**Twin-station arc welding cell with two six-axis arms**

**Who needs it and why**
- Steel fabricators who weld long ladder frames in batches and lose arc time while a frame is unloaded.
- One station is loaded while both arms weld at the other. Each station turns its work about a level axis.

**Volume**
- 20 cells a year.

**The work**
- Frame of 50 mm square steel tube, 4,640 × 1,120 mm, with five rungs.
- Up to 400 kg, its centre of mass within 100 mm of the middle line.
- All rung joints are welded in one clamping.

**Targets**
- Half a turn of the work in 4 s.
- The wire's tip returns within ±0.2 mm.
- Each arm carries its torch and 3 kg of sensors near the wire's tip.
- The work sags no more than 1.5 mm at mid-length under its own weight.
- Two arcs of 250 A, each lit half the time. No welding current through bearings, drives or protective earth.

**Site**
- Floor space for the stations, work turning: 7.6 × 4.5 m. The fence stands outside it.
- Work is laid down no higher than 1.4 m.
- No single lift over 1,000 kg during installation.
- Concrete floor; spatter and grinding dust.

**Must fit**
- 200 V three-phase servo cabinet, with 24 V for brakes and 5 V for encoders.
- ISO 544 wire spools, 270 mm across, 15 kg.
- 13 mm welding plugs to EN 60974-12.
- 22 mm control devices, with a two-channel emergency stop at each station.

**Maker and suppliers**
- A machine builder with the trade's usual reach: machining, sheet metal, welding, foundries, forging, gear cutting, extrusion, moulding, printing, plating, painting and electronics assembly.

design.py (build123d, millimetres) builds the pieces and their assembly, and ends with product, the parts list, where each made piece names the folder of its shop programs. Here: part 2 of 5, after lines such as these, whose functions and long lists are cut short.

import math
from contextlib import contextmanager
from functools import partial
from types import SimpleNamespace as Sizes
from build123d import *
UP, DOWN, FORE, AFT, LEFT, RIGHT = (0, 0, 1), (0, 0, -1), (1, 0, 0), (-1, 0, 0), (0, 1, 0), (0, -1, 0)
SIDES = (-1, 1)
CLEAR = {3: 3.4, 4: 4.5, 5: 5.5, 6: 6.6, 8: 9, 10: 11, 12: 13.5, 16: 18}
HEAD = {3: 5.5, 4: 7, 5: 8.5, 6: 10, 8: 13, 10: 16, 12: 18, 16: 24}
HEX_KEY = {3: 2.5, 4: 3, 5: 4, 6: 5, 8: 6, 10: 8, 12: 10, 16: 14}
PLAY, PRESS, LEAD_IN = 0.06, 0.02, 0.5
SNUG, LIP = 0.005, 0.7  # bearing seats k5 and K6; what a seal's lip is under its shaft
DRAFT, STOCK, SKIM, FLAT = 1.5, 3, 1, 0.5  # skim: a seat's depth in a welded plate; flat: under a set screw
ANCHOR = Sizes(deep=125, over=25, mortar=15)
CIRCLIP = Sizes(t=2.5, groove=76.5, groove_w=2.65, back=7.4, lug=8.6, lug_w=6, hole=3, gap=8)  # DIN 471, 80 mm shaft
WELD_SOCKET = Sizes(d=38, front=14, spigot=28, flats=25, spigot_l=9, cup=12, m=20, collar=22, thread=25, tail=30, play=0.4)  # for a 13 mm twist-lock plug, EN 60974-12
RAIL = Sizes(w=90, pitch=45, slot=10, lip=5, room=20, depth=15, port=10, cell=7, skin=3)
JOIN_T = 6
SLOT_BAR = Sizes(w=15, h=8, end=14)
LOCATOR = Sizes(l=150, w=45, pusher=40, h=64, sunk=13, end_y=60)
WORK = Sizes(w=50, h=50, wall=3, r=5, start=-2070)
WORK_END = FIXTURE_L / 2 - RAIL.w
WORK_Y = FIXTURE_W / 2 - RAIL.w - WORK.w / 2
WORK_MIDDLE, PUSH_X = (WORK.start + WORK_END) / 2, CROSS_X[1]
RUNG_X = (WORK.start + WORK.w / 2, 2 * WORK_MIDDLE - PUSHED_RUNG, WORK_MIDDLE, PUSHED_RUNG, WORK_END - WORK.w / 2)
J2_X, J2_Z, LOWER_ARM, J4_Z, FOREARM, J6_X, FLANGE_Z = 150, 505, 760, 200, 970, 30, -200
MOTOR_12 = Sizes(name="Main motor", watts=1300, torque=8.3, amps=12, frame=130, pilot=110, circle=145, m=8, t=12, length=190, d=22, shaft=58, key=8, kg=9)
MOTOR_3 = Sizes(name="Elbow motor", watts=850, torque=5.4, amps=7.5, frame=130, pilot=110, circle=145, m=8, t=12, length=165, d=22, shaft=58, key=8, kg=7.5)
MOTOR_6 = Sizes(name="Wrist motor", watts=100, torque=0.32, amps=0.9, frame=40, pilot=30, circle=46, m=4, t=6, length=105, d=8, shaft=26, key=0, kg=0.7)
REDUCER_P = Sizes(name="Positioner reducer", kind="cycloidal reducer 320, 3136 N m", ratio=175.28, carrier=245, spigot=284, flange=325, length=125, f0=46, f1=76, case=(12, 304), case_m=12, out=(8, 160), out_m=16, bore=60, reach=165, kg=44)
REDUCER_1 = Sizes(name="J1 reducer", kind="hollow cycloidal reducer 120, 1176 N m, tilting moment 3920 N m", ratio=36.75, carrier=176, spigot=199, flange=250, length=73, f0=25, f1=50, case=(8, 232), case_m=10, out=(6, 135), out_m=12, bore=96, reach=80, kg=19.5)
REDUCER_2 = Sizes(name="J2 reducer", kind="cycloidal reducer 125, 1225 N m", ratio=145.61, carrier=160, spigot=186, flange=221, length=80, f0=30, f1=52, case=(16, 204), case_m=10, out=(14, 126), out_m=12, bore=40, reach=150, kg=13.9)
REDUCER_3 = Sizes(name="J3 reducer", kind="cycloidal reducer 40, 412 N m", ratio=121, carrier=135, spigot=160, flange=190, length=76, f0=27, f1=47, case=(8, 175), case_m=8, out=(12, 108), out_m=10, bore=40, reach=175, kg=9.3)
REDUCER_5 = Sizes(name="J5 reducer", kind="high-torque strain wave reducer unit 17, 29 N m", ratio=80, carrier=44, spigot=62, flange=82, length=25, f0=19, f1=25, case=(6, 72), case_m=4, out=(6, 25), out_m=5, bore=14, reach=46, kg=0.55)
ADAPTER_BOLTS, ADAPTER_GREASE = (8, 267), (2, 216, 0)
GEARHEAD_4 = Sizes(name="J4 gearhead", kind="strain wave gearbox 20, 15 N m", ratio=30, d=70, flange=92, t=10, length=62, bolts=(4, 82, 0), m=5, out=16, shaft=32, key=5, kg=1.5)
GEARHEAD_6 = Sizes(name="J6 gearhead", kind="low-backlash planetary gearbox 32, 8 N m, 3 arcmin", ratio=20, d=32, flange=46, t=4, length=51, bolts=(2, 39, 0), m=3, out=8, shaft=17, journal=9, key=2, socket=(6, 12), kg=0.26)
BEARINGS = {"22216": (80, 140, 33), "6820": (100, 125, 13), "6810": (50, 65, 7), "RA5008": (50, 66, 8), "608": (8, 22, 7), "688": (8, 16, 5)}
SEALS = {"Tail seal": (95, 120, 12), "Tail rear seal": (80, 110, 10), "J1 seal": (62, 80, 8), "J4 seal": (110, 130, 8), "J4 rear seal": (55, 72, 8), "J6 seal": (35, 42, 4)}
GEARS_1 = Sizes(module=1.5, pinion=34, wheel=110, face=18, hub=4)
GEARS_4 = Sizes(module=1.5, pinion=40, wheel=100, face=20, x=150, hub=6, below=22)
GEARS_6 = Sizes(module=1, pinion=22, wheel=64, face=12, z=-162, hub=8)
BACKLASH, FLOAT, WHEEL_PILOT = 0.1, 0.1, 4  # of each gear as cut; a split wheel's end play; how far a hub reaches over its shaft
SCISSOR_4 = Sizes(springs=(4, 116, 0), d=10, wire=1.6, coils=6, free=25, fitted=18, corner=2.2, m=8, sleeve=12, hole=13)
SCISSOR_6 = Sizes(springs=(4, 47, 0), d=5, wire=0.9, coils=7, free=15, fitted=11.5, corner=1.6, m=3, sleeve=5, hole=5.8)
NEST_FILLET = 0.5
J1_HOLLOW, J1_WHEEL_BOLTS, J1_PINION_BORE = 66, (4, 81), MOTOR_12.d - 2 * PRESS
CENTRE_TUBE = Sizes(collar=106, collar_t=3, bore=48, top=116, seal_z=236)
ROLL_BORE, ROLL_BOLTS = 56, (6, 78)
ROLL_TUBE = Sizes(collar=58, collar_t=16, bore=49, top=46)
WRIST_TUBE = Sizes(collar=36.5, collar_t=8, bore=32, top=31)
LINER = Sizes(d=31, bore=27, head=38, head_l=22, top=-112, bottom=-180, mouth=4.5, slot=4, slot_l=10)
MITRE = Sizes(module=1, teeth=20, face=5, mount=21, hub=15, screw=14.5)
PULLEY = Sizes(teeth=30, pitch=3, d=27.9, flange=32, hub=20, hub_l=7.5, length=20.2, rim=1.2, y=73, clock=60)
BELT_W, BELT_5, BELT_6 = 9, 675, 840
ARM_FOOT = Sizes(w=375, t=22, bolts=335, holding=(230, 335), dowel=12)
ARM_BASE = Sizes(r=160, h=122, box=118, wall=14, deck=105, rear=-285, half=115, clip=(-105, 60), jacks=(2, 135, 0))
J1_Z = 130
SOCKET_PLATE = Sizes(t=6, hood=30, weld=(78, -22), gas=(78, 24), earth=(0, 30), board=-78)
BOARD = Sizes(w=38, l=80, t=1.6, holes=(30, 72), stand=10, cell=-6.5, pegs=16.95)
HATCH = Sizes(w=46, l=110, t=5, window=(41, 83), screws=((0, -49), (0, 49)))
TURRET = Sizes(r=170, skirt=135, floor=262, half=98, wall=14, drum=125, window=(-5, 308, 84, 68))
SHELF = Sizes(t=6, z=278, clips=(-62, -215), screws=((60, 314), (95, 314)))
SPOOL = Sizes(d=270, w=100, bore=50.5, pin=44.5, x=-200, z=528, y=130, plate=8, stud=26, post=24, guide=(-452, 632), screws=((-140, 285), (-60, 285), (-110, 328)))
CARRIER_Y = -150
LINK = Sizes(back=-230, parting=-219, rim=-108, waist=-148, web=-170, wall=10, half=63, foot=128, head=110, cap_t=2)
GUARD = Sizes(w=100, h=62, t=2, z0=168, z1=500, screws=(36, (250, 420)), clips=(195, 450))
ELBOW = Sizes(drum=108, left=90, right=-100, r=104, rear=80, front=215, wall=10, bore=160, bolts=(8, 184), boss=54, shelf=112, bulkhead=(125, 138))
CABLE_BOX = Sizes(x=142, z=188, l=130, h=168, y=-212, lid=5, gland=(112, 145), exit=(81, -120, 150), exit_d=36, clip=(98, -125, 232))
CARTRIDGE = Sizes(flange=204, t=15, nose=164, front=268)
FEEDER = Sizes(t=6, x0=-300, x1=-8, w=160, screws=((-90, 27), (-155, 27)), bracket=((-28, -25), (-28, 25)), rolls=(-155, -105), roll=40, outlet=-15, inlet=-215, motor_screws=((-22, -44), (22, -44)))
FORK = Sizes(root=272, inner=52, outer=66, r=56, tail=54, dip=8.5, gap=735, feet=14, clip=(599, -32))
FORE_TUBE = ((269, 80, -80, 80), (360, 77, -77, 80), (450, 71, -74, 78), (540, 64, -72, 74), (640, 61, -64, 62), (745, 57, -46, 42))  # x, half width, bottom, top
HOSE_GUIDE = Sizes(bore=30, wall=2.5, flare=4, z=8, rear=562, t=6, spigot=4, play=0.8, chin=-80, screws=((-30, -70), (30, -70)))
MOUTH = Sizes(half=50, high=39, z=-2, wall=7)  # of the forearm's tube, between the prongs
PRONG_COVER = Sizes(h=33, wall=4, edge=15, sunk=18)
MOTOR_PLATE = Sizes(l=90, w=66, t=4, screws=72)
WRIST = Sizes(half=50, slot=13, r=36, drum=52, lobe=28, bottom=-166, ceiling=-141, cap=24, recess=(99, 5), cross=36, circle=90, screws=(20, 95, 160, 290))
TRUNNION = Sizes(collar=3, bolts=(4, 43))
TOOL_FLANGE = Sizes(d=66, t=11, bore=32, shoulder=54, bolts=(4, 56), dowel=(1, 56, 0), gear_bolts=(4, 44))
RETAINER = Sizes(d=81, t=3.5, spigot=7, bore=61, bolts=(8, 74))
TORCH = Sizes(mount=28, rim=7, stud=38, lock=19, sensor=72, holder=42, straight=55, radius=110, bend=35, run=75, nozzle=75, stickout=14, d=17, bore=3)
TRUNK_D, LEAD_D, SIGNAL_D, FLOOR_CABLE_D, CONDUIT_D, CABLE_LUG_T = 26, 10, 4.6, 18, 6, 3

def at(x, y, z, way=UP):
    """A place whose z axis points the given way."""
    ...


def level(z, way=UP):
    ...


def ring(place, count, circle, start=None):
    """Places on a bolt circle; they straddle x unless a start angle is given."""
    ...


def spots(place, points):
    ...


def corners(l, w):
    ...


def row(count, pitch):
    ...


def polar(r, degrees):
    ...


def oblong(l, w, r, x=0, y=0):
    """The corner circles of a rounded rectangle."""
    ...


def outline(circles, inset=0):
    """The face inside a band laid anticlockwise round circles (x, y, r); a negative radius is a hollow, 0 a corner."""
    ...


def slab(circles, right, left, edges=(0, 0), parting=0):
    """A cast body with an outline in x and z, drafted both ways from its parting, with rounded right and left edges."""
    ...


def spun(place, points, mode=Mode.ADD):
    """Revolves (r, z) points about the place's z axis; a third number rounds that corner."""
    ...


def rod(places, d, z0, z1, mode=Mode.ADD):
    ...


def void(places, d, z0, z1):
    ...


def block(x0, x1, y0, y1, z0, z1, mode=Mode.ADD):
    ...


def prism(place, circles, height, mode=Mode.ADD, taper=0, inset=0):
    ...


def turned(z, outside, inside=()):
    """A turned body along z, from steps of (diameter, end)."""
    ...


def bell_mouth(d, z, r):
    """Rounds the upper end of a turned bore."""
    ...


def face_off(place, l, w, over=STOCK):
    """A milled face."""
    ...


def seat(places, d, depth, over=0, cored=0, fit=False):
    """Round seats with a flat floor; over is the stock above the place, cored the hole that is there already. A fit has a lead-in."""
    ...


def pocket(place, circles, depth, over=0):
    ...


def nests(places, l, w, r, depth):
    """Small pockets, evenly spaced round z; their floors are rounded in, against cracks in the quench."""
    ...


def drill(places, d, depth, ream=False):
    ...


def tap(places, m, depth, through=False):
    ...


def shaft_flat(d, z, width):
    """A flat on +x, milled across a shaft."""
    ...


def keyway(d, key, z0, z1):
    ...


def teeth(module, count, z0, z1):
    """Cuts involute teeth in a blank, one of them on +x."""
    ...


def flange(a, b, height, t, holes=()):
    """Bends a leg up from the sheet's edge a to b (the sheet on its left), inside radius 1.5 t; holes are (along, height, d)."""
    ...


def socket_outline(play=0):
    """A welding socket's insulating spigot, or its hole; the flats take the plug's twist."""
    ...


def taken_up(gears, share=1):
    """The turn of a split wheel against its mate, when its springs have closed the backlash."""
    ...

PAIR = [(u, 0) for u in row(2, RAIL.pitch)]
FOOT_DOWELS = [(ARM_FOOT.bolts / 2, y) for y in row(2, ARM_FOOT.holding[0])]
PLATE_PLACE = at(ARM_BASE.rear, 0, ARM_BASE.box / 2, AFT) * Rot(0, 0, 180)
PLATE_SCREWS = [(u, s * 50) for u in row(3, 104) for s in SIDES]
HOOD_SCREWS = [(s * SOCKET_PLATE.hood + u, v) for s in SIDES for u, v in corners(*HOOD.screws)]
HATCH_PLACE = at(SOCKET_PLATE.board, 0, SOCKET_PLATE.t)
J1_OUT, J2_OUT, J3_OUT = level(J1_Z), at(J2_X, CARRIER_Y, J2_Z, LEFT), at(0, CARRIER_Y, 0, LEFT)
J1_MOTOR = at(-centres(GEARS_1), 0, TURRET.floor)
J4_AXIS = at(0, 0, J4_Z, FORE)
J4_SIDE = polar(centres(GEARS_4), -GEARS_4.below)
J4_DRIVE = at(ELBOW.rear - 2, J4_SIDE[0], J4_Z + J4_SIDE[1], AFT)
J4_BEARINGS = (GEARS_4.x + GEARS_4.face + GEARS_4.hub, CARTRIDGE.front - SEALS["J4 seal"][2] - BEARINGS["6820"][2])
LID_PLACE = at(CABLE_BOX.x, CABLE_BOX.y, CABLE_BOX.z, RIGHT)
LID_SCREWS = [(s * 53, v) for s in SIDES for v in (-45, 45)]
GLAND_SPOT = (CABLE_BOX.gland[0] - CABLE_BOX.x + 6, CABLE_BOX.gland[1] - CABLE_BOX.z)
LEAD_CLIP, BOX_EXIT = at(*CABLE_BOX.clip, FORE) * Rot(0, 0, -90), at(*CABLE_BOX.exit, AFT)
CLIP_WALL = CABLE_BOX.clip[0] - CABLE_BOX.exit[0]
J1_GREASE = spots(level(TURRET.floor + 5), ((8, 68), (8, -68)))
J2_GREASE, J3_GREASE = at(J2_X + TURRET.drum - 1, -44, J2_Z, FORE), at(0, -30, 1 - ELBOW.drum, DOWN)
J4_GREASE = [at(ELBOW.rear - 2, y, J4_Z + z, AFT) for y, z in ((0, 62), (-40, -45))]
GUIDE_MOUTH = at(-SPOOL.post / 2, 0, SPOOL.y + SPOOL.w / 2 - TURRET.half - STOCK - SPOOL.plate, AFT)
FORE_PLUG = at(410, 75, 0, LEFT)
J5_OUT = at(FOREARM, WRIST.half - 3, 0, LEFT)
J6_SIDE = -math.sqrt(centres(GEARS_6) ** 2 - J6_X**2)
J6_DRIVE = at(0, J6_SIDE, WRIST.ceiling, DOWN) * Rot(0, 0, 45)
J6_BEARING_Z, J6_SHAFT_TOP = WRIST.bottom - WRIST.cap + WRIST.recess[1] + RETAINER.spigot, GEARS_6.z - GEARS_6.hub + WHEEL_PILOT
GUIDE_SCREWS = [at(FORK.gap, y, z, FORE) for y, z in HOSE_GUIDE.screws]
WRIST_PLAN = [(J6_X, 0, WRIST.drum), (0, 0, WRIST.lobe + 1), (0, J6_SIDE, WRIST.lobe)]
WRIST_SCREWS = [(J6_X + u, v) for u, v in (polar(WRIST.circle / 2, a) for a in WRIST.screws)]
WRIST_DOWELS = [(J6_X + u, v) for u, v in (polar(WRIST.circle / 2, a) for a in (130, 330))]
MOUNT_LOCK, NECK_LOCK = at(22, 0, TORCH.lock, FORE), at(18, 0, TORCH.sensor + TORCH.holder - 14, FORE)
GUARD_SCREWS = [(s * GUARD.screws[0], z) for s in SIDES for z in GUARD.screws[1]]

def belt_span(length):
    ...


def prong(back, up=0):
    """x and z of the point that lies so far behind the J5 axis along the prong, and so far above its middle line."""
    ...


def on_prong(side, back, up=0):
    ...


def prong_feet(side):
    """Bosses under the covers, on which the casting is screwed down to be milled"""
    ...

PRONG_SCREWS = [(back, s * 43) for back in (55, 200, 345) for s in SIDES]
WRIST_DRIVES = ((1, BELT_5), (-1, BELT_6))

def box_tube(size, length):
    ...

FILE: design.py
def make_fish_plate():
    with BuildPart() as plate:
        with BuildSketch():
            RectangleRounded(RAIL.w, RAIL.w, 4)
            with GridLocations(RAIL.pitch, RAIL.pitch, 2, 2):
                Circle(CLEAR[8] / 2, mode=Mode.SUBTRACT)
        extrude(amount=JOIN_T)
    return plate.part


def slot_bar(holes):
    with BuildPart() as bar:
        Box((holes - 1) * RAIL.pitch + 2 * SLOT_BAR.end, SLOT_BAR.w, SLOT_BAR.h)
        tap([at(u, 0, SLOT_BAR.h / 2) for u in row(holes, RAIL.pitch)], 8, SLOT_BAR.h, through=True)
    return bar.part


def make_slot_bar_2():
    return slot_bar(2)


def make_slot_bar_4():
    return slot_bar(4)


def make_slot_bar_5():
    return slot_bar(5)


def make_slot_bar_7():
    return slot_bar(7)


def stop_block(width):
    with BuildPart() as stop:
        Box(LOCATOR.l, width, LOCATOR.h, align=(Align.CENTER, Align.CENTER, Align.MIN))
        seat(spots(level(LOCATOR.h), PAIR), 15, LOCATOR.sunk)
        drill(spots(level(LOCATOR.h), PAIR), CLEAR[8], LOCATOR.h)
    return stop.part


def make_locator():
    return stop_block(LOCATOR.w)


def make_push_block():
    """Its screw presses the work, through one of its rungs, against the locator straight across the fixture; two more, in line with that one, set it square."""
    with BuildPart() as pusher:
        add(stop_block(LOCATOR.pusher))
        tap([at(0, -LOCATOR.pusher / 2, WORK.h / 2, RIGHT)], 12, LOCATOR.pusher, through=True)
    return pusher.part


def make_work_frame():
    """The tack-welded ladder frame that the cell works on."""
    length = WORK_END - WORK.start
    side, rung = box_tube(WORK, length), box_tube(WORK, 2 * WORK_Y - WORK.w)
    with BuildPart() as frame:
        with GridLocations(0, 2 * WORK_Y, 1, 2):
            add(side)
        with Locations(*((x - WORK_MIDDLE, 0) for x in RUNG_X)):
            add(rung, rotation=(0, 0, 90))
    return frame.part


# ---------------------------------------------------------------- arm castings: each is its skin less its room, then machined

def reducer_seat(out, r):
    """The spigot bore and tapped ring for a reducer's case."""
    face = out * level(r.f1, DOWN)
    seat(face, r.spigot, r.length - r.f1 + 2, cored=r.spigot - 2 * STOCK, fit=True)
    tap(ring(face, *r.case), r.case_m, 2 * r.case_m + 6)


def motor_seat(face, motor, wall):
    seat(face, motor.pilot, wall + 1, cored=motor.pilot - 2 * STOCK, fit=True)
    tap(ring(face, 4, motor.circle), motor.m, 16)


def arm_base_skin():
    b = ARM_BASE
    with BuildPart() as skin:
        prism(level(-STOCK), oblong(ARM_FOOT.w, ARM_FOOT.w, 20), ARM_FOOT.t + STOCK + 1, taper=DRAFT)
        spun(Pos(), [(0, 0), (b.r + 14, 0), (b.r + 14, ARM_FOOT.t), (b.r, ARM_FOOT.t + 4, 8), (b.r - 3, b.h, 10), (100, b.h), (98, J1_Z + STOCK), (0, J1_Z + STOCK)])
        prism(level(-STOCK), oblong(200, 2 * b.half + 6, 8, b.rear + 95), b.box + STOCK, taper=DRAFT)
    return skin.part


def arm_base_room():
    b, inside = ARM_BASE, ARM_BASE.r - ARM_BASE.wall
    with BuildPart() as room:
        spun(Pos(), [(0, -40), (inside - 2, -40), (inside, 1), (inside - 3, b.deck - 2, 12), (45, b.deck - 2, 8), (40, J1_Z + 30), (0, J1_Z + 30)])
        prism(at(b.rear - 20, 0, b.box / 2, FORE), oblong(200, 84, 6), 220)
        void(at(b.clip[0], -TRUNK_D / 2 - 12, b.clip[1] - 2), 24, 0, b.h)
    return room.part


def make_arm_base():
    b = ARM_BASE
    with BuildPart() as base:
        add(arm_base_skin())
        add(arm_base_room(), mode=Mode.SUBTRACT)
        face_off(at(-52, 0, 0, DOWN), 486, 380, over=6)
        seat(ring(level(b.deck, DOWN), *REDUCER_1.out), 26, 0, over=2)
        seat(clip := at(b.clip[0], -TRUNK_D / 2 - 12, b.clip[1], DOWN), 30, 0, over=2)
        tap([clip], 6, 14)
        seat(J1_OUT, REDUCER_1.carrier, 0, over=STOCK, cored=80, fit=True)
        seat(J1_OUT, CENTRE_TUBE.collar, CENTRE_TUBE.collar_t, cored=80)
        drill(ring(J1_OUT, *REDUCER_1.out), CLEAR[REDUCER_1.out_m], J1_Z - b.deck)
        drill(ring(J1_OUT, *ARM_BASE.jacks), 8, J1_Z - b.deck + 2)  # to hold it on the mill, and to drift the reducer off
        seat(feet := spots(level(ARM_FOOT.t), corners(ARM_FOOT.bolts, ARM_FOOT.bolts)), 32, 0, over=1)
        drill(feet, CLEAR[16], ARM_FOOT.t)
        drill(spots(level(ARM_FOOT.t + 1), corners(*ARM_FOOT.holding)), 8, ARM_FOOT.t + 1 + STOCK)  # to hold it on the mill
        drill([at(u, v, 0, DOWN) for u, v in FOOT_DOWELS], ARM_FOOT.dowel, ARM_FOOT.t + 1, ream=True)
        face_off(PLATE_PLACE, 240, 130, over=7)
        tap(spots(PLATE_PLACE, PLATE_SCREWS), 5, 12)
    return base.part


def turret_skin():
    t = TURRET
    side = [(-176, 204, 14), (120, 200, 14), (J2_X, J2_Z, t.drum), (-32, 412, -56), (-135, 310, 46)]
    with BuildPart() as skin:
        add(slab(side, -t.half - STOCK, t.half + STOCK, (5, 12)))
        spun(Pos(), [(0, t.skirt - 5), (t.r, t.skirt - 5), (t.r, 208, 14), (112, 250, 20), (0, 254)])
    return skin.part


def turret_room():
    t, r, well = TURRET, REDUCER_2, TURRET.half - TURRET.wall
    floor, flange = t.floor + STOCK, J1_Z + REDUCER_1.f1 - STOCK
    with BuildPart() as room:
        add(slab([(-230, floor + 10, 10), (145, floor + 10, 10), (215, 430, 10), (J2_X, J2_Z, 10), (-230, J2_Z, 10)], -well, well))
        void(J2_OUT, 2 * t.drum + 2, 0, 400)
        spun(Pos(), [(0, 80), (t.r + 4, 95), (t.r + 4, t.skirt), (130, t.skirt), (130, flange, 3), (96.5, flange), (96.5, 236, 6), (37, 236), (37, 248), (40, 254), (40, floor + 10), (0, floor + 10)])
        rod(J1_MOTOR, 66, -MOTOR_12.shaft - 5, 15)
        spun(J2_OUT, [(0, 10), (88, 10), (90, r.f1 - STOCK), (90, r.reach - 22, 8), (52, r.reach - 22), (52, r.reach + STOCK), (104, r.reach + STOCK, 10), (101, 290), (0, 290)])
    return room.part


def make_turret():
    t = TURRET
    with BuildPart() as turret:
        add(turret_skin())
        add(turret_room(), mode=Mode.SUBTRACT)
        pocket(at(0, -t.half, 0, RIGHT), oblong(176, 76, 12, 38, t.window[1]), 0, over=STOCK)
        seat(J2_OUT * level(REDUCER_2.f1, DOWN), REDUCER_2.flange + 3, 0, over=STOCK, cored=180)
        reducer_seat(J2_OUT, REDUCER_2)
        pocket(at(t.window[0], -t.half, t.window[1], RIGHT), oblong(*t.window[2:], 12), t.wall + 1)
        tap(spots(at(0, -t.half, 0, RIGHT), SHELF.screws), 6, t.wall, through=True)
        seat(motor := J2_OUT * level(REDUCER_2.reach), 176, 0, over=STOCK, cored=104)
        motor_seat(motor, MOTOR_12, 22)
        tap([at(x, t.half + STOCK, z, LEFT) for x, z in SPOOL.screws], 10, t.wall + STOCK, through=True)
        seat(J1_OUT * level(REDUCER_1.f1, DOWN), 256, 0, over=STOCK, cored=193)
        reducer_seat(J1_OUT, REDUCER_1)
        seat(level(CENTRE_TUBE.seal_z, DOWN), *SEALS["J1 seal"][1:], cored=74, fit=True)
        tap([J2_GREASE], 8, 36, through=True)
        pocket(J1_MOTOR, oblong(136, 136, 12), 0, over=6)
        seat(J1_MOTOR, MOTOR_12.pilot, 7, cored=66, fit=True)
        tap(ring(J1_MOTOR, 4, MOTOR_12.circle), MOTOR_12.m, 16)
        tap(J1_GREASE, 8, 31, through=True)
    return turret.part


LINK_ENDS = ((0, LINK.foot, REDUCER_2), (LOWER_ARM, LINK.head, REDUCER_3))


def lower_arm_skin():
    a, blend = LINK, 300
    side = [(0, 0, a.foot), (a.half + blend + 2, 235, -blend), (a.half + blend, 560, -blend), (0, LOWER_ARM, a.head), (-a.half - blend, 560, -blend), (-a.half - blend - 2, 235, -blend)]
    with BuildPart() as arm:
        add(slab(side, a.back, a.rim, (10, 3), a.parting))
        with BuildSketch(Plane.YZ) as scoop:
            Polygon((a.rim + 20, 70), (a.rim + 20, 720), (a.waist, 560), (a.waist, 200), align=None)
            fillet(scoop.vertices().group_by(Axis.X)[0], 150)
        extrude(amount=a.foot, both=True, mode=Mode.SUBTRACT)
        for z in row(6, 82):  # herringbone ribs between drafted pockets
            for s in SIDES:
                cell = [(s * 13, -26, 9), (s * 44, -36, 9), (s * 44, 22, 9), (s * 13, 32, 9)][::s]
                prism(at(0, a.rim, 392 + z, RIGHT), cell, a.rim - a.back - a.wall - 2, Mode.SUBTRACT, taper=DRAFT)
        for z, rim, r in LINK_ENDS:
            spun(at(0, 0, z, LEFT), [(0, CARRIER_Y + STOCK), (r.flange / 2 + 3, CARRIER_Y + STOCK, 6), (r.flange / 2 + 4.5, a.rim + 1), (0, a.rim + 1)], Mode.SUBTRACT)
    return arm.part


def lower_arm_room():
    a = LINK
    with BuildPart() as room:
        for z, rim, _ in LINK_ENDS:
            spun(at(0, 0, z, LEFT), [(0, a.back - 25), (rim - 28, a.back - 25), (rim - 27, a.back), (rim - 29, a.web - 2, 8), (0, a.web - 2)])
    return room.part


def make_lower_arm():
    a = LINK
    with BuildPart() as arm:
        add(lower_arm_skin())
        add(lower_arm_room(), mode=Mode.SUBTRACT)
        for z, rim, r in LINK_ENDS:
            seat(carrier := at(0, CARRIER_Y, z, LEFT), r.carrier, 0, over=STOCK, fit=True)
            drill(ring(carrier, *r.out), CLEAR[r.out_m], CARRIER_Y - a.web + 2)
            tap([carrier], 10, CARRIER_Y - a.web + 2, through=True)  # grease port, and the way to the input gear's screw
            seat(ring(at(0, a.web, z, RIGHT), *r.out), 25, 0, over=2)
            tap(ring(at(0, a.back, z, RIGHT), 4, 2 * rim - 40), 4, 10)
        tap(spots(at(0, a.back, 0, RIGHT), GUARD_SCREWS + [(-TRUNK_D / 2 - 12, z) for z in GUARD.clips]), 6, a.wall + 2, through=True)
    return arm.part


def elbow_skin():
    e, c = ELBOW, CABLE_BOX
    boss = at(0, J4_SIDE[0], J4_Z + J4_SIDE[1], FORE) * Rot(0, 0, 180)
    with BuildPart() as skin:
        add(slab([(0, 0, e.drum), (182, 104, 28), (185, 172, 22), (105, 172, 20), (44, 146, -40)], e.right, e.left, (4, 10)))
        spun(at(0, 0, 0, RIGHT), [(0, 50), (101, 50), (99.5, 106), (0, 106)])
        spun(J4_AXIS * Rot(0, 0, 180), [(0, e.rear - 3), (e.r - 2, e.rear, 26), (e.r, e.front + 2), (0, e.front + 5)])
        spun(boss, [(0, e.rear - 5.5), (e.boss, e.rear - 4), (e.boss, e.front - 15, 18), (0, e.front - 13)])
        add(slab(oblong(136, 2 * e.boss + 8, 8, 138, boss.position.Z), -20, J4_SIDE[0] + 4))
        add(slab(oblong(c.l, c.h, 18, c.x, c.z), c.y - STOCK, 10))
        add(slab([(-165, e.shelf - 7, 10), (-158, 40, -45), (-70, 20, 10), (-12, e.shelf - 7, 10)], -72, 42, (4, 4)))
    return skin.part


def elbow_room():
    """The cable box and the neck are dry; a wall and a bulkhead shut the J4 gears in a grease chamber of their own."""
    e, c, r = ELBOW, CABLE_BOX, REDUCER_3
    inside, (dry, wet) = e.rear + e.wall + 2, e.bulkhead
    with BuildPart() as room:
        add(slab([(50, -40, 30), (180, 106, 16), (180, 150, 14), (108, 150, 12), (40, 30, 10)], e.right + e.wall, e.left - e.wall))
        void(J3_OUT, 2 * e.drum - 4, 0, 300)
        add(slab(oblong(c.l - 30, c.h - 26, 12, c.x, c.z), c.y - 40, -20, parting=-30))
        spun(J4_AXIS, [(0, 58), (32, 60), (32, inside), (e.r - 12, inside, 14), (e.r - 12, wet), (0, wet)])
        void(J4_AXIS, 2 * e.r - 14, dry, e.front)
        void(J4_DRIVE, 98, -124, 0)
        void(J4_GREASE, 20, e.rear - wet, 0)
        void(LEAD_CLIP * Pos(8, 0, 0), 36, -10, 0)
        spun(J4_AXIS, [(0, dry - 1), (32, dry - 1), (32, wet), (e.r - 14, wet, 6), (e.r - 14, 190, 6), (77, 190), (77, 260), (0, 263)])
        rod(J4_DRIVE, 84, -108, -22)
        spun(J3_OUT, [(0, 10), (75, 10), (77, r.f1 - STOCK), (77, 76), (95, 80, 5), (95, r.reach - 20, 8), (52, r.reach - 20), (52, r.reach + STOCK), (94, r.reach + STOCK, 6), (91, 280), (0, 280)])
    return room.part


def make_elbow():
    e, r = ELBOW, REDUCER_3
    with BuildPart() as elbow:
        add(elbow_skin())
        add(elbow_room(), mode=Mode.SUBTRACT)
        face_off(LID_PLACE, CABLE_BOX.l, CABLE_BOX.h)
        tap(spots(LID_PLACE, LID_SCREWS), 5, 13)
        seat(J3_OUT * level(r.f1, DOWN), 204, 0, over=STOCK, cored=154)
        reducer_seat(J3_OUT, r)
        seat(motor := J3_OUT * level(r.reach) * Rot(0, 0, 45), 172, 0, over=STOCK, cored=104)
        motor_seat(motor, MOTOR_3, 20)
        face_off(front := J4_AXIS * level(e.front), 212, 212, over=5)
        seat(front, e.bore, 26, cored=154, fit=True)
        seat(J4_AXIS * level(e.bulkhead[1]), *SEALS["J4 rear seal"][1:], cored=64, fit=True)
        tap(ring(front, *e.bolts), 6, 17)
        seat(J4_DRIVE, GEARHEAD_4.flange + 1, 0, over=26)
        seat(J4_DRIVE, GEARHEAD_4.d, 23, fit=True)
        tap(ring(J4_DRIVE, *GEARHEAD_4.bolts), GEARHEAD_4.m, 12)
        seat(BOX_EXIT, CABLE_BOX.exit_d + 10, 0, over=2)
        seat(BOX_EXIT, CABLE_BOX.exit_d, 16)  # way out for the leads to J3, J4 and the feeder
        seat(LEAD_CLIP * level(-CLIP_WALL, DOWN), 14, 0, over=2)
        drill([LEAD_CLIP * level(-CLIP_WALL, DOWN)], CLEAR[6], CLIP_WALL)
        drill(J4_GREASE, 6, e.bulkhead[1] - e.rear + 2)
        tap(J4_GREASE, 8, 14)
        tap([J3_GREASE], 8, 14, through=True)
        pocket(level(e.shelf), oblong(190, 136, 12, -88, -15), 0, over=STOCK)
        tap(spots(level(e.shelf), FEEDER.screws + FEEDER.bracket), 6, 13)
    return elbow.part


def fore_tube(wall=0):
    """The forearm's tube, round at the root and sinking into the fork."""
    with BuildPart() as tube:
        for x, half, bottom, top in FORE_TUBE:
            with BuildSketch(Plane(at(x, 0, (bottom + top) / 2, FORE))):
                Ellipse((top - bottom) / 2 - wall, half - wall, rotation=90)
        loft()
    return tube.part


PRONG_SIDE = [(*prong(belt_span(BELT_6)), FORK.tail + 2), (*prong(0), FORK.r + 2)]


def forearm_skin():
    with BuildPart() as skin:
        add(fore_tube())
        spun(at(FORE_TUBE[0][0], 0, 0, AFT), [(0, 0), (FORE_TUBE[0][1] - 1, 0), (0, 2)])
        add(slab(PRONG_SIDE, -FORK.outer - 2, FORK.outer + 2))
        for foot in prong_feet(1) + prong_feet(-1):
            spun(foot, [(0, -FORK.feet), (8, -FORK.feet), (7, 0), (0, 0)])
    return skin.part


def fork_gap():
    return slab(oblong(330, 210, 12, FORK.gap + 165, -20), -FORK.inner, FORK.inner, (6, 6))


def forearm_room():
    with BuildPart() as room:
        add(fore_tube(MOUTH.wall))
        block(0, FORK.root + 31, -100, 100, -100, 100, Mode.SUBTRACT)
        spun(at(0, 0, 0, FORE), [(0, 228), (28, 230), (28, 320), (0, 320)])
        add(slab([(*prong(belt_span(BELT_6)), FORK.tail - 5), (*prong(belt_span(BELT_5) + 2), FORK.tail - 5)], -FORK.inner, FORK.inner))
        add(fork_gap())
    return room.part


def make_forearm():
    root = at(FORK.root, 0, 0, AFT)
    wall, r = FORK.outer - FORK.inner, FORK.r + 4
    lands = [oblong(114, 2 * r, 12, 3), [(-belt_span(BELT_6), 0, r - 2), (-248, 12 - r, 12), (-248, r - 12, 12)], *([(-262, s * 47, 14), (-30, s * 47, 14)] for s in SIDES)]
    with BuildPart() as arm:
        add(forearm_skin())
        add(forearm_room(), mode=Mode.SUBTRACT)
        for side, belt in WRIST_DRIVES:
            for land in lands:
                pocket(on_prong(side, 0), land, 0, over=2)
            seat(motor := on_prong(side, belt_span(belt)), 60, wall + 1)
            tap(ring(motor, 2, MOTOR_PLATE.screws, 0), 5, wall, through=True)
            tap([on_prong(side, *p) for p in PRONG_SCREWS], 4, 9)
            tap(prong_feet(side), 8, wall + FORK.feet, through=True)
        seat(on_prong(1, 0), REDUCER_5.spigot, wall + 1, fit=True)
        tap(ring(J5_OUT * level(REDUCER_5.f0), *REDUCER_5.case), REDUCER_5.case_m, wall, through=True)
        seat(on_prong(-1, 0), REDUCER_5.spigot, wall + 1)  # both prongs are bored through in one pass
        seat(on_prong(-1, 0), BEARINGS["6810"][1] - SNUG, BEARINGS["6810"][2], cored=REDUCER_5.spigot, fit=True)
        tap([hole * level(1) for hole in GUIDE_SCREWS], 4, 11)
        tap([FORE_PLUG], 10, 10, through=True)
        tap([at(FORK.clip[0], FORK.outer, FORK.clip[1], LEFT)], 6, wall, through=True)
        seat(root, 166, 0, over=5, cored=56)
        seat(root, SEALS["J4 seal"][0], 3, cored=56, fit=True)
        tap(ring(root * level(-3), *ROLL_BOLTS), 8, 18)
    return arm.part


def wrist_skin():
    w = WRIST
    with BuildPart() as skin:
        prism(level(w.bottom - 6), WRIST_PLAN, 37)
        with BuildSketch(Plane.YZ):
            Polygon((0, w.bottom - 4.5), (-70, w.bottom - 1.5), (-70, w.bottom - 9), (70, w.bottom - 9), (70, w.bottom - 1.5), align=None)
        extrude(amount=100, both=True, mode=Mode.SUBTRACT)
        loft([level(w.bottom + 31) * outline(WRIST_PLAN), level(w.bottom + 46) * outline([(J6_X - 2, 0, 20), (0, 0, 16), (0, J6_SIDE, 15)])])
        add(slab([(0, 0, w.r + 2), (-10, -130, 14), (40, -130, 14)], -w.half - 2, w.half + 2, (5, 5)))
    return skin.part


def wrist_room():
    return slab(oblong(170, 190, 10, 15, -22), -WRIST.slot, WRIST.slot, (4, 4))


def make_wrist():
    w, g = WRIST, GEARHEAD_6
    bottom, left, right = at(J6_X, 0, w.bottom, DOWN), at(0, w.half, 0, LEFT), at(0, -w.half, 0, RIGHT)
    with BuildPart() as wrist:
        add(wrist_skin())
        add(wrist_room(), mode=Mode.SUBTRACT)
        for side in SIDES:
            pocket(at(10, side * w.half, -42, (0, side, 0)), oblong(120, 172, 12), 0, over=3)
        seat(right, w.cross, w.half + 25, fit=True)
        tap(ring(right, *TRUNNION.bolts), 3, 8)
        seat(left, REDUCER_5.carrier, 3, fit=True)
        drill(ring(left, *REDUCER_5.out), CLEAR[5], 26)
        face_off(bottom, 120, 120, over=5)
        seat(bottom, 70, w.ceiling - w.bottom)
        seat(at(0, J6_SIDE, w.bottom, DOWN), g.flange + 2, w.ceiling - w.bottom)
        seat(at(J6_X, 0, w.ceiling, DOWN), *SEALS["J6 seal"][1:], fit=True)
        seat(at(J6_X, 0, over_seal := w.ceiling + SEALS["J6 seal"][2], DOWN), LINER.head, LINER.top - over_seal, fit=True)
        seat(J6_DRIVE, g.d, g.length + 2, fit=True)
        drill([J6_DRIVE], BEARINGS["608"][1], -w.ceiling - 12, ream=True)
        tap(ring(J6_DRIVE, *g.bolts), g.m, 8)
        tap([at(u, v, w.bottom, DOWN) for u, v in WRIST_SCREWS], 4, 12)
        drill([at(u, v, w.bottom, DOWN) for u, v in WRIST_DOWELS], 4, 8, ream=True)
    return wrist.part


# ---------------------------------------------------------------- arm gears, shafts and cartridges

def pinion(gears, d, key):
    with BuildPart() as gear:
        turned(0, [(gears.module * (gears.pinion + 2), gears.face)], [(d, gears.face)])
        keyway(d, key, 0, gears.face)
        teeth(gears.module, gears.pinion, 0, gears.face)
    return gear.part


def make_j1_pinion():
    return pinion(GEARS_1, J1_PINION_BORE, MOTOR_12.key)  # keyed, and put on warm


def make_j4_pinion():
    return pinion(GEARS_4, GEARHEAD_4.out, GEARHEAD_4.key)


def make_j6_pinion():
    return pinion(GEARS_6, GEARHEAD_6.out, GEARHEAD_6.key)


def spring_nests(place, s, side):
    """Half of each scissor spring's room. It is as long as the free spring, and only its end on this side bears."""
    places = [p * Pos(0, side * (s.fitted - s.free) / 2, 0) for p in ring(place, *s.springs)]
    nests([p * level(0, (0, 0, -side)) for p in places], s.d + 2 * s.corner, s.free, s.corner, s.d / 2 + NEST_FILLET)


def wheel(gears, face, hub_d, pilot, bore, bolts, m, scissor=None):
    """A wheel whose hub, below z = 0, is centred over the end of a hollow shaft and seats on it.
    The hub is lapped to fit: for 0.02 of end play at J4, and to nip the bearing's inner ring by 0.02 at J6."""
    with BuildPart() as gear:
        turned(-gears.hub, [(hub_d, 0), (gears.module * (gears.wheel + 2), face)], [(pilot, WHEEL_PILOT - gears.hub), (bore, face)])
        drill(ring(level(face), *bolts), CLEAR[m], face + gears.hub - WHEEL_PILOT)
        if scissor:
            spring_nests(level(face), scissor, -1)
        teeth(gears.module, gears.wheel, 0, face)
    return gear.part


def split_wheel(gears, bore, bolts, scissor):
    """The loose half of a scissor wheel. It turns on the tube, and its springs keep it on the pinion's other flanks, whatever the runout and the centres."""
    face = gears.face / 2 - FLOAT
    with BuildPart() as gear:
        turned(0, [(gears.module * (gears.wheel + 2), face)], [(bore, face)])
        drill(ring(level(face), *bolts), scissor.hole, face)
        spring_nests(taken_up(gears, -1), scissor, 1)
        teeth(gears.module, gears.wheel, 0, face)
    return gear.part


def scissor_spring(s):
    return sleeve(s.d - 2 * s.wire, s.d, s.fitted)


def centre_tube(size, d):
    """Pressed into a hollow shaft; it runs in a lip seal, and takes the cables through the grease chamber."""
    with BuildPart() as tube:
        turned(-size.collar_t, [(size.collar + 2 * PRESS, 0), (d - PLAY, size.top)], [(size.bore, size.top)])
    return tube.part


def make_j1_wheel():
    return wheel(GEARS_1, GEARS_1.face, 110, REDUCER_1.bore, J1_HOLLOW, J1_WHEEL_BOLTS, 5)


def make_j4_wheel():
    return wheel(GEARS_4, GEARS_4.face / 2, 108, BEARINGS["6820"][0], ROLL_BORE, ROLL_BOLTS, SCISSOR_4.m, SCISSOR_4)


def make_j4_split_wheel():
    return split_wheel(GEARS_4, SEALS["J4 rear seal"][0], ROLL_BOLTS, SCISSOR_4)


def make_j4_scissor_spring():
    return scissor_spring(SCISSOR_4)


def make_roll_tube():
    return centre_tube(ROLL_TUBE, SEALS["J4 rear seal"][0])


def make_j6_wheel():
    return wheel(GEARS_6, GEARS_6.face / 2, TOOL_FLANGE.shoulder, BEARINGS["RA5008"][0], SEALS["J6 seal"][0] + 0.2, TOOL_FLANGE.gear_bolts, SCISSOR_6.m, SCISSOR_6)


def make_j6_split_wheel():
    return split_wheel(GEARS_6, SEALS["J6 seal"][0], TOOL_FLANGE.gear_bolts, SCISSOR_6)


def make_j6_scissor_spring():
    return scissor_spring(SCISSOR_6)


def make_wrist_tube():
    return centre_tube(WRIST_TUBE, SEALS["J6 seal"][0])


def make_wrist_liner():
    """Stands still in the turning tube: the hose pack bends over its round mouth, and its slots hold the swivel's housing."""
    s = LINER
    with BuildPart() as liner:
        turned(s.bottom, [(s.d, s.top - s.head_l), (s.head + 4 * PRESS, s.top)], [(s.bore, s.top)])
        bell_mouth(s.bore, s.top, s.mouth)
        pocket(level(s.bottom, DOWN), [(0, v, s.slot / 2) for v in row(2, s.head)], s.slot_l)
    return liner.part


def make_roll_cartridge():
    (_, outside, width), (_, seal, _), c = BEARINGS["6820"], SEALS["J4 seal"], CARTRIDGE
    rear, front = J4_BEARINGS
    with BuildPart() as cartridge:
        turned(rear, [(ELBOW.bore - PLAY, ELBOW.front), (c.flange, ELBOW.front + c.t), (c.nose, c.front)], [(outside - SNUG, rear + width), (119, front), (outside - SNUG, front + width), (seal, c.front)])
        drill(ring(level(ELBOW.front + c.t), *ELBOW.bolts), CLEAR[6], c.t)
    return cartridge.part


def make_roll_shaft():
    bore, _, width = BEARINGS["6820"]
    start, shoulder, end = J4_BEARINGS[0] - WHEEL_PILOT, J4_BEARINGS[1] + width, FORK.root + 3
    with BuildPart() as shaft:
        turned(start, [(bore + SNUG, shoulder), (SEALS["J4 seal"][0] - PRESS, FORK.root), (SEALS["J4 seal"][0] - 2 * PLAY, end)], [(ROLL_TUBE.collar, start + ROLL_TUBE.collar_t), (ROLL_BORE, end)])
        drill(ring(level(end), *ROLL_BOLTS), CLEAR[8], end - start)
    return shaft.part


def make_trunnion():
    (_, outside, width), end = BEARINGS["688"], FORK.outer + TRUNNION.collar
    with BuildPart() as trunnion:
        turned(WRIST.half - 3, [(WRIST.cross - PRESS, WRIST.half), (BEARINGS["6810"][0] + SNUG, FORK.outer), (54, end)], [(outside - SNUG, MITRE.mount - J6_SIDE + width), (14, end - width), (outside - SNUG, end)])
        drill(ring(level(end), *TRUNNION.bolts), CLEAR[3], end - WRIST.half)
    return trunnion.part


def make_cross_shaft():
    with BuildPart() as shaft:
        turned(8 - J6_SIDE, [(8 + SNUG, FORK.outer + TRUNNION.collar), (10.5, PULLEY.y), (8, PULLEY.y + 20)])
        shaft_flat(8, MITRE.screw - J6_SIDE, 5)
        shaft_flat(8, PULLEY.y + PULLEY.hub_l / 2, 5)
    return shaft.part


def make_offset_shaft():
    top, (d, depth) = WRIST.ceiling + GEARHEAD_6.length, GEARHEAD_6.socket
    with BuildPart() as shaft:
        turned(top - depth + 1, [(d + PRESS, top), (10.5, -MITRE.mount - BEARINGS["608"][2]), (8 + SNUG, -8)])
        shaft_flat(d, top - 9, 16)
        shaft_flat(8, -MITRE.screw, 5)
    return shaft.part


def make_wrist_cap():
    (_, outside, width), (recess, sunk) = BEARINGS["RA5008"], WRIST.recess
    floor = at(J6_X, 0, sunk - WRIST.cap, DOWN)
    with BuildPart() as cap:
        prism(level(-WRIST.cap), WRIST_PLAN, WRIST.cap)
        seat(at(J6_X, 0, 0), RETAINER.bore, WRIST.cap + 0.5)
        seat(at(0, J6_SIDE, 0), 14, BEARINGS["688"][2] + 2)
        seat(at(0, J6_SIDE, 0), BEARINGS["688"][1] - SNUG, BEARINGS["688"][2], fit=True)  # carries the far end of the pinion's shaft
        drill(spots(level(0), WRIST_SCREWS), CLEAR[4], WRIST.cap)
        drill(spots(level(0), WRIST_DOWELS), 4, WRIST.cap, ream=True)
        seat(floor * level(sunk), recess, sunk, cored=RETAINER.bore)
        seat(floor, outside, RETAINER.spigot + width, cored=RETAINER.bore, fit=True)
        tap(ring(floor, *RETAINER.bolts), 3, 8)
        seat([at(u, v, sunk - WRIST.cap, DOWN) for u, v in WRIST_SCREWS], 8, 4)
    return cap.part

def make_bearing_retainer():
    """Clamps the crossed roller bearing's outer ring on the cap's shoulder; its spigot is lapped for 0.05 of nip."""
    r = RETAINER
    with BuildPart() as retainer:
        turned(-r.spigot, [(BEARINGS["RA5008"][1] - PLAY, 0), (r.d, r.t)], [(r.bore, r.t)])
        drill(ring(level(r.t), *r.bolts), CLEAR[3], r.t)
    return retainer.part


def make_tool_flange():
    f, top = TOOL_FLANGE, J6_SHAFT_TOP
    with BuildPart() as shaft:
        turned(FLANGE_Z, [(f.d, FLANGE_Z + f.t), (f.shoulder, J6_BEARING_Z), (BEARINGS["RA5008"][0] - SNUG, top)], [(f.bore, top - WRIST_TUBE.collar_t), (WRIST_TUBE.collar, top)])
        tap(ring(level(FLANGE_Z, DOWN), *f.bolts), 4, 7)
        drill(ring(level(FLANGE_Z, DOWN), *f.dowel), 4, 7, ream=True)
        tap(ring(level(top), *f.gear_bolts), SCISSOR_6.m, 10)
    return shaft.part


def make_torch_mount():
    f = TOOL_FLANGE
    with BuildPart() as mount:
        turned(-3, [(f.bore - PLAY, 0), (f.d, TORCH.rim), (44, TORCH.mount)], [(18.5, TORCH.mount)])
        drill(ring(level(TORCH.rim), *f.bolts), CLEAR[4], TORCH.rim)
        drill(ring(level(TORCH.rim), *f.dowel), 4, TORCH.rim, ream=True)
        tap([level(TORCH.mount)], 20, TORCH.mount + 3, through=True)  # M20 x 1.5 for the shock sensor
        tap([MOUNT_LOCK], 5, 14, through=True)
    return mount.part


# ---------------------------------------------------------------- arm covers and brackets

COVER_PLAN = [(-belt_span(BELT_6), 0, FORK.tail), (0, 0, FORK.r)]


def prong_cover_skin():
    with BuildPart() as skin:
        prism(level(-2), COVER_PLAN, PRONG_COVER.h + 2, taper=DRAFT)
        fillet(skin.edges().group_by(Axis.Z)[-1], PRONG_COVER.edge)
    return skin.part


def prong_cover_room():
    c = PRONG_COVER
    with BuildPart() as room:
        prism(level(-2), COVER_PLAN, c.h + 2 - c.wall, taper=DRAFT, inset=c.wall)
        fillet(room.edges().group_by(Axis.Z)[-1], c.edge - c.wall)
        for back, up in PRONG_SCREWS:
            prism(at(-back, up, -2), [(0, 0, 7), (0, math.copysign(14, up), 7)], c.h, Mode.SUBTRACT)
        prism(level(-2, DOWN), COVER_PLAN, 15, taper=3, inset=c.wall)
    return room.part


def make_prong_cover():
    c = PRONG_COVER
    with BuildPart() as cover:
        add(prong_cover_skin())
        add(prong_cover_room(), mode=Mode.SUBTRACT)
        face_off(at(-belt_span(BELT_6) / 2, 0, 0, DOWN), 496, 116, over=2)
        seat(bosses := [at(-back, up, c.sunk) for back, up in PRONG_SCREWS], 8.5, 0, over=c.h - c.sunk)
        drill(bosses, CLEAR[4], c.sunk)
    return cover.part


def make_hose_guide():
    """Shuts the forearm's mouth against spatter and fingers, and carries the hose pack past the wrist motors' plugs in a tube of its own."""
    g, m, front = HOSE_GUIDE, MOUTH, FORK.gap + HOSE_GUIDE.t
    axis, r, half = at(0, 0, g.z, FORE), g.bore / 2, FORK.inner - g.play
    with BuildPart() as guide:
        with BuildSketch(Plane.YZ.offset(FORK.gap)):
            with Locations((0, m.z)):
                Ellipse(m.half + m.wall - 2, m.high + m.wall - 2)
                RectangleRounded(2 * half, m.z - g.chin, 8, align=(Align.CENTER, Align.MAX))
            Rectangle(2 * half, 4 * half, mode=Mode.INTERSECT)
        extrude(amount=g.t)
        add(fork_gap(), mode=Mode.INTERSECT)
        with BuildSketch(Plane.YZ.offset(front)):
            with Locations((0, m.z)):
                Ellipse(m.half - g.play, m.high - g.play)
                Ellipse(m.half - g.play - g.wall, m.high - g.play - g.wall, mode=Mode.SUBTRACT)
        extrude(amount=-g.t - g.spigot)
        spun(axis, [(0, g.rear), (r + g.flare + 1, g.rear), (r + g.flare + 1, g.rear + g.wall), (r + g.wall, g.rear + 2 * g.flare), (r + g.wall, FORK.gap - 6), (r + g.wall + 4, FORK.gap + 1), (0, FORK.gap + 1)])
        void(axis, g.bore, g.rear, front)
        for x, out in ((g.rear, -1), (front, 1)):
            spun(axis, [(0, x + out), (r + 2 * g.flare, x + out), (r + 2 * g.flare, x), (r, x, g.flare), (r, x - 2 * out * g.flare), (0, x - 2 * out * g.flare)], Mode.SUBTRACT)
        void(GUIDE_SCREWS, CLEAR[5], 0, g.t)
    return guide.part


def make_motor_plate():
    p = MOTOR_PLATE
    with BuildPart() as plate:
        with BuildSketch():
            RectangleRounded(p.l, p.w, 32)
            Circle(MOTOR_6.pilot / 2 + 0.1, mode=Mode.SUBTRACT)
            with GridLocations(p.screws, 0, 2, 1):
                SlotOverall(9.5, CLEAR[5], mode=Mode.SUBTRACT)  # the belt is tensioned here
        extrude(amount=p.t)
        tap(ring(level(p.t), 4, MOTOR_6.circle), MOTOR_6.m, p.t, through=True)
    return plate.part


def hub_cap(rim):
    with BuildPart() as cap:
        with BuildSketch():
            Circle(rim - 13)
            with PolarLocations(rim - 20, 4, 45):
                Circle(CLEAR[4] / 2, mode=Mode.SUBTRACT)
        extrude(amount=LINK.cap_t)
    return cap.part


def make_shoulder_cap():
    return hub_cap(LINK.foot)


def make_elbow_cap():
    return hub_cap(LINK.head)


def make_cable_guard():
    g, flat = GUARD, GUARD.w / 2 - 2.5 * GUARD.t
    with BuildPart() as guard:
        block(-flat, flat, g.z0, g.z1, 0, g.t)
        void(spots(Pos(), GUARD_SCREWS), CLEAR[6], 0, g.t)
        flange((flat, g.z0), (flat, g.z1), g.h - 1, g.t)
        flange((-flat, g.z1), (-flat, g.z0), g.h - 1, g.t)
    return guard.part


def make_cable_shelf():
    s, bend = SHELF, -TURRET.half - 2.5 * SHELF.t
    with BuildPart() as shelf:
        with BuildSketch():
            Polygon((-36, -230), (20, -230), (110, -135), (110, bend), (45, bend), (45, bend - 6), (20, bend - 6), (20, -50), (-36, -50), align=None)
        extrude(amount=s.t)
        flange((110, bend), (45, bend), 48, s.t, [(110 - x, z - s.z, 7) for x, z in s.screws])
        tap([at(-TRUNK_D / 2 - 12, y, s.t) for y in s.clips], 6, s.t, through=True)
    return shelf.part


def make_socket_plate():
    p = SOCKET_PLATE
    with BuildPart() as plate:
        with BuildSketch():
            RectangleRounded(2 * ARM_BASE.half - 4, ARM_BASE.box - 2, 5)
            with Locations(*PLATE_SCREWS):
                Circle(3, mode=Mode.SUBTRACT)
            with GridLocations(2 * p.hood, 0, 2, 1):
                RectangleRounded(35, 65, 3, mode=Mode.SUBTRACT)  # panel cut-out of a size 10B heavy-duty housing
            with Locations((p.board, 0)):
                RectangleRounded(*HATCH.window, 2, mode=Mode.SUBTRACT)
        extrude(amount=p.t)
        extrude(Pos(*p.weld) * socket_outline(WELD_SOCKET.play), p.t, dir=UP, mode=Mode.SUBTRACT)
        tap(spots(level(p.t), HOOD_SCREWS) + spots(HATCH_PLACE, HATCH.screws), 4, p.t, through=True)
        tap([at(*p.gas, p.t)], 12, p.t, through=True)
        tap([at(*p.earth, p.t)], 5, p.t, through=True)
    return plate.part


def make_battery_hatch():
    """Comes off with the battery board, so that the cell is changed from outside."""
    with BuildPart() as hatch:
        with BuildSketch():
            RectangleRounded(HATCH.w, HATCH.l, 14)
            with Locations(*HATCH.screws):
                Circle(2.5, mode=Mode.SUBTRACT)
        extrude(amount=HATCH.t)
        tap(spots(level(HATCH.t), corners(*BOARD.holes)), 3, HATCH.t, through=True)
    return hatch.part


def make_battery_board():
    with BuildPart() as board:
        with BuildSketch():
            Rectangle(BOARD.w, BOARD.l)
            with Locations(*corners(*BOARD.holes), *((BOARD.cell, y) for y in row(2, BOARD.pegs))):
                Circle(1.6, mode=Mode.SUBTRACT)
        extrude(amount=BOARD.t)
    return board.part


def make_box_lid():
    c = CABLE_BOX
    with BuildPart() as lid:
        with BuildSketch():
            RectangleRounded(c.l - 8, c.h - 8, 14)
            with Locations(*LID_SCREWS):
                Circle(CLEAR[5] / 2, mode=Mode.SUBTRACT)
        extrude(amount=c.lid)
        tap([at(*GLAND_SPOT, c.lid)], 32, c.lid, through=True)  # M32 x 1.5 gland
    return lid.part


def make_feeder_bracket():
    f = FEEDER
    with BuildPart() as bracket:
        with BuildSketch() as shape:
            Polygon((f.x0, -f.w / 2), (f.x1, -f.w / 2), (f.x1, 45), (-70, 45), (-100, f.w / 2), (f.x0, f.w / 2), align=None)
            fillet(shape.vertices(), 8)
            with Locations(*f.screws, *f.bracket):
                Circle(CLEAR[6] / 2, mode=Mode.SUBTRACT)
        extrude(amount=f.t)
    return bracket.part


def make_guide_post():
    """Holds the conduit's mouth in the middle plane of the spool, and insulates the live wire from the turret."""
    with BuildPart() as post:
        turned(0, [(SPOOL.post, GUIDE_MOUTH.position.Z + 14)])
        tap([level(0, DOWN)], 10, 26)
        tap([GUIDE_MOUTH], 10, SPOOL.post, through=True)
    return post.part


def make_spool_bracket():
    s = SPOOL
    with BuildPart() as bracket:
        prism(Pos(), [(-140, 285, 22), (-60, 285, 22), (s.x, s.z, 40), (-330, 540, -30), (*s.guide, 14), (-350, 490, 16), (-260, 400, -60)], s.plate)
        void(spots(Pos(), [*s.screws, s.guide]), CLEAR[10], 0, s.plate)
        tap([at(s.x, s.z, s.plate)], 16, s.plate, through=True)
    return bracket.part


# ---------------------------------------------------------------- standard parts and bought units

def key_socket(z, across, depth):
    prism(level(z - depth), [(*polar(across / math.sqrt(3), 60 * k), 0) for k in range(6)], depth, Mode.SUBTRACT)


def hexagon(across, z0, z1):
    prism(level(z0), [(*polar(across / math.sqrt(3), 60 * k), 0) for k in range(6)], z1 - z0)


def make_cap_screw(m, length):
    with BuildPart() as screw:
        spun(Pos(), [(0, -length), (m / 2, -length), (m / 2, 0), (HEAD[m] / 2, 0), (HEAD[m] / 2, m), (0, m)])
        key_socket(m, HEX_KEY[m], 0.55 * m)
    return screw.part


def make_button_screw(m, length):
    r = {4: 3.8, 5: 4.75, 6: 5.25}[m]
    with BuildPart() as screw:
        spun(Pos(), [(0, -length), (m / 2, -length), (m / 2, 0), (r, 0), (0.92 * r, 0.22 * m), (0.5 * r, 0.55 * m), (0, 0.55 * m)])
        key_socket(0.55 * m, 0.62 * m, 0.35 * m)
    return screw.part


def make_hex_bolt(m, length):
    with BuildPart() as bolt:
        hexagon(HEAD[m], 0, 0.625 * m)
        rod(Pos(), m, -length, 0)
    return bolt.part


def make_set_screw(m, length):
    with BuildPart() as screw:
        spun(Pos(), [(0, -length), (m / 2 - 0.45, -length), (m / 2, 0.45 - length), (m / 2, 0), (0, 0)])
        key_socket(0, m / 2, m / 2)
    return screw.part


def make_dowel(d, length):
    with BuildPart() as pin:
        rod(Pos(), d, 0, length)
    return pin.part


def make_floor_anchor(height):
    with BuildPart() as stud:
        rod(Pos(), 16, 0, height)
        rod(Pos(), CLEAR[16] - PLAY, 0, ANCHOR.mortar)
    return stud.part


def make_nut():
    with BuildPart() as nut:
        hexagon(24, 0, 14.8)
        void(Pos(), 16, 0, 14.8)
    return nut.part


def make_eye_bolt():
    with BuildPart() as bolt:
        spun(Pos(), [(0, -27), (8, -27), (8, 0), (17.5, 0), (15, 11), (0, 11)])
        with Locations(at(0, 0, 32, RIGHT)):
            Torus(24.5, 7)
    return bolt.part


def sleeve(bore, outside, length):
    with BuildPart() as tube:
        rod(Pos(), outside, 0, length)
        void(Pos(), bore, 0, length)
    return tube.part


def make_outer_ring(bore, outside, width):
    mid, ball = (bore + outside) / 4, (outside - bore) / 4
    with BuildPart() as race:
        add(sleeve(2 * mid + 0.6 * ball, outside, width))
        void(Pos(), 2 * mid + ball + 0.04, 0.25 * width, 0.75 * width)
    return race.part


def make_inner_ring(bore, outside, width):
    """The inner ring with its row of balls or rollers."""
    mid, ball = (bore + outside) / 4, (outside - bore) / 4
    with BuildPart() as race:
        rod(Pos(), 2 * mid - 0.6 * ball, 0, width)
        rod(Pos(), 2 * mid + ball, 0.25 * width + 0.02, 0.75 * width - 0.02)
        void(Pos(), bore, 0, width)
    return race.part


def make_circlip():
    c, inner = CIRCLIP, CIRCLIP.groove / 2
    across = (c.gap + c.lug_w) / 2
    with BuildPart() as clip:
        with BuildSketch():
            with Locations((0, 0.2 * c.back)):
                Circle(inner + 0.8 * c.back)
            with Locations(*((s * across, 0) for s in SIDES)):
                Rectangle(c.lug_w, inner + c.lug, align=(Align.CENTER, Align.MAX))
            Circle(inner, mode=Mode.SUBTRACT)
            Rectangle(c.gap, inner + 2 * c.lug, align=(Align.CENTER, Align.MAX), mode=Mode.SUBTRACT)
            with Locations(*((s * across, -inner - c.lug / 2) for s in SIDES)):
                Circle(c.hole / 2, mode=Mode.SUBTRACT)
        extrude(amount=c.t)
    return clip.part


def make_lip_seal(bore, outside, width):
    r, rim = bore / 2, outside / 2
    with BuildPart() as seal:
        spun(Pos(), [(r + 1, 0), (rim, 0), (rim, width), (rim - 1.5, width), (rim - 1.5, 2), (r + 2, 2), (r + 1.5, width - 1), (r, width - 1), (r, width - 2)])
    return seal.part


def keyed(d, key, z0, z1, mode=Mode.ADD):
    """A shaft end with its DIN 6885 key, or the bore that takes it."""
    rod(Pos(), d, z0, z1, mode)
    if key and mode == Mode.ADD:
        block(0, d / 2 + 0.36 * key, -key / 2, key / 2, z0 + 1, z1 - 6)
    elif key:
        keyway(d, key, z0, z1)


def motor_stack(m):
    """Where the stator ends and the brake ends, and the radius of the encoder."""
    return 0.66 * m.length, 0.8 * m.length, max(0.33 * m.frame, 18)


def motor_sockets(m):
    """The mouths of the sockets: power with brake, and encoder; on the two inside the forearm, both lie side by side on the encoder."""
    stator, _, cap = motor_stack(m)
    return [at(m.frame / 2 + 10, 0, stator - 13, FORE)] * (m.frame > 40) + [at(cap + 5, 0, 0.9 * m.length, FORE)]


def motor_barrel(m, z0, z1):
    rod(Pos(), min(m.frame - 2, m.circle - HEAD[m.m] - 1), z0, z1)


def make_motor_stator(m):
    stator, _, _ = motor_stack(m)
    with BuildPart() as housing:
        prism(Pos(), oblong(m.frame, m.frame, 0.16 * m.frame), m.t)
        rod(Pos(), m.pilot - PLAY, -0.04 * m.frame - 0.5, 0)
        motor_barrel(m, m.t, stator)
        void(ring(Pos(), 4, m.circle), CLEAR[m.m], 0, m.t)
        void(Pos(), 0.55 * m.frame + 1, m.t + 5, stator - 6)
        void(Pos(), m.d + 0.04, -10, stator)
        for mouth in motor_sockets(m)[:-1]:
            rod(mouth, 24, -14, 0)
    return housing.part


def make_motor_rotor(m):
    stator, brake, _ = motor_stack(m)
    with BuildPart() as rotor:
        keyed(m.d, m.key, -m.shaft, -4)
        rod(Pos(), m.d, -4, brake + 8)
        rod(Pos(), 0.55 * m.frame, m.t + 5.1, stator - 6.1)
        rod(Pos(), 0.6 * m.frame, stator + 3, stator + 6)  # brake disc
        rod(Pos(), 0.45 * m.frame, brake + 6, brake + 8)  # code disc
        if m.d > 20:
            void(Pos(), 8, -m.shaft, 18 - m.shaft)
        if not m.key:
            block(m.d / 2 - FLAT, m.d, -m.d, m.d, -m.shaft, -5, Mode.SUBTRACT)
    return rotor.part


def make_motor_brake(m):
    stator, brake, _ = motor_stack(m)
    with BuildPart() as magnet:
        motor_barrel(m, stator, brake)
        void(Pos(), 0.6 * m.frame + 2, stator + 2.8, stator + 6.2)
        void(Pos(), m.d + 2, stator, brake)
    return magnet.part


def make_motor_encoder(m):
    _, brake, cap = motor_stack(m)
    with BuildPart() as encoder:
        spun(Pos(), [(0, brake), (cap, brake), (cap, m.length, 0.12 * cap), (0, m.length)])
        prism(motor_sockets(m)[-1], oblong(22, 14, 2), -9)
        void(Pos(), 1.6 * cap, brake, brake + 10)
    return encoder.part


def main_bearings(r):
    """The radius and heights of a reducer's two rows of balls, and their size."""
    ball = 0.045 * r.carrier + 1
    return r.carrier / 2, (r.f0 - ball / 2 - 1, r.length - ball / 2 - 6), ball


def make_reducer_case(r):
    radius, heights, ball = main_bearings(r)
    with BuildPart() as case:
        rod(Pos(), r.spigot - PLAY, 6, r.length)
        rod(Pos(), r.flange, r.f0, r.f1)
        void(Pos(), r.carrier + PLAY, 0, r.length)
        void(ring(Pos(), *r.case), CLEAR[r.case_m], r.f0, r.f1)
        if r is REDUCER_5:
            void(Pos(), r.carrier + 8 + PLAY, 9.97, 16.03)  # crossed roller track
        else:
            void(Pos(), r.carrier + 14, 6, 14)
            for z in heights:
                void(Pos(), 2 * radius + ball, z - ball / 2, z + ball / 2)
        if r is REDUCER_P:
            void(ring(level(r.length), *ADAPTER_BOLTS), 8, -20, 0)
    return case.part


def make_reducer_bearing(r):
    radius, _, ball = main_bearings(r)
    with BuildPart() as balls:
        spun(Pos(), [(radius + u, v) for u, v in (polar(ball / 2 / math.cos(math.pi / 8), 22.5 + 45 * k) for k in range(8))])
    return balls.part
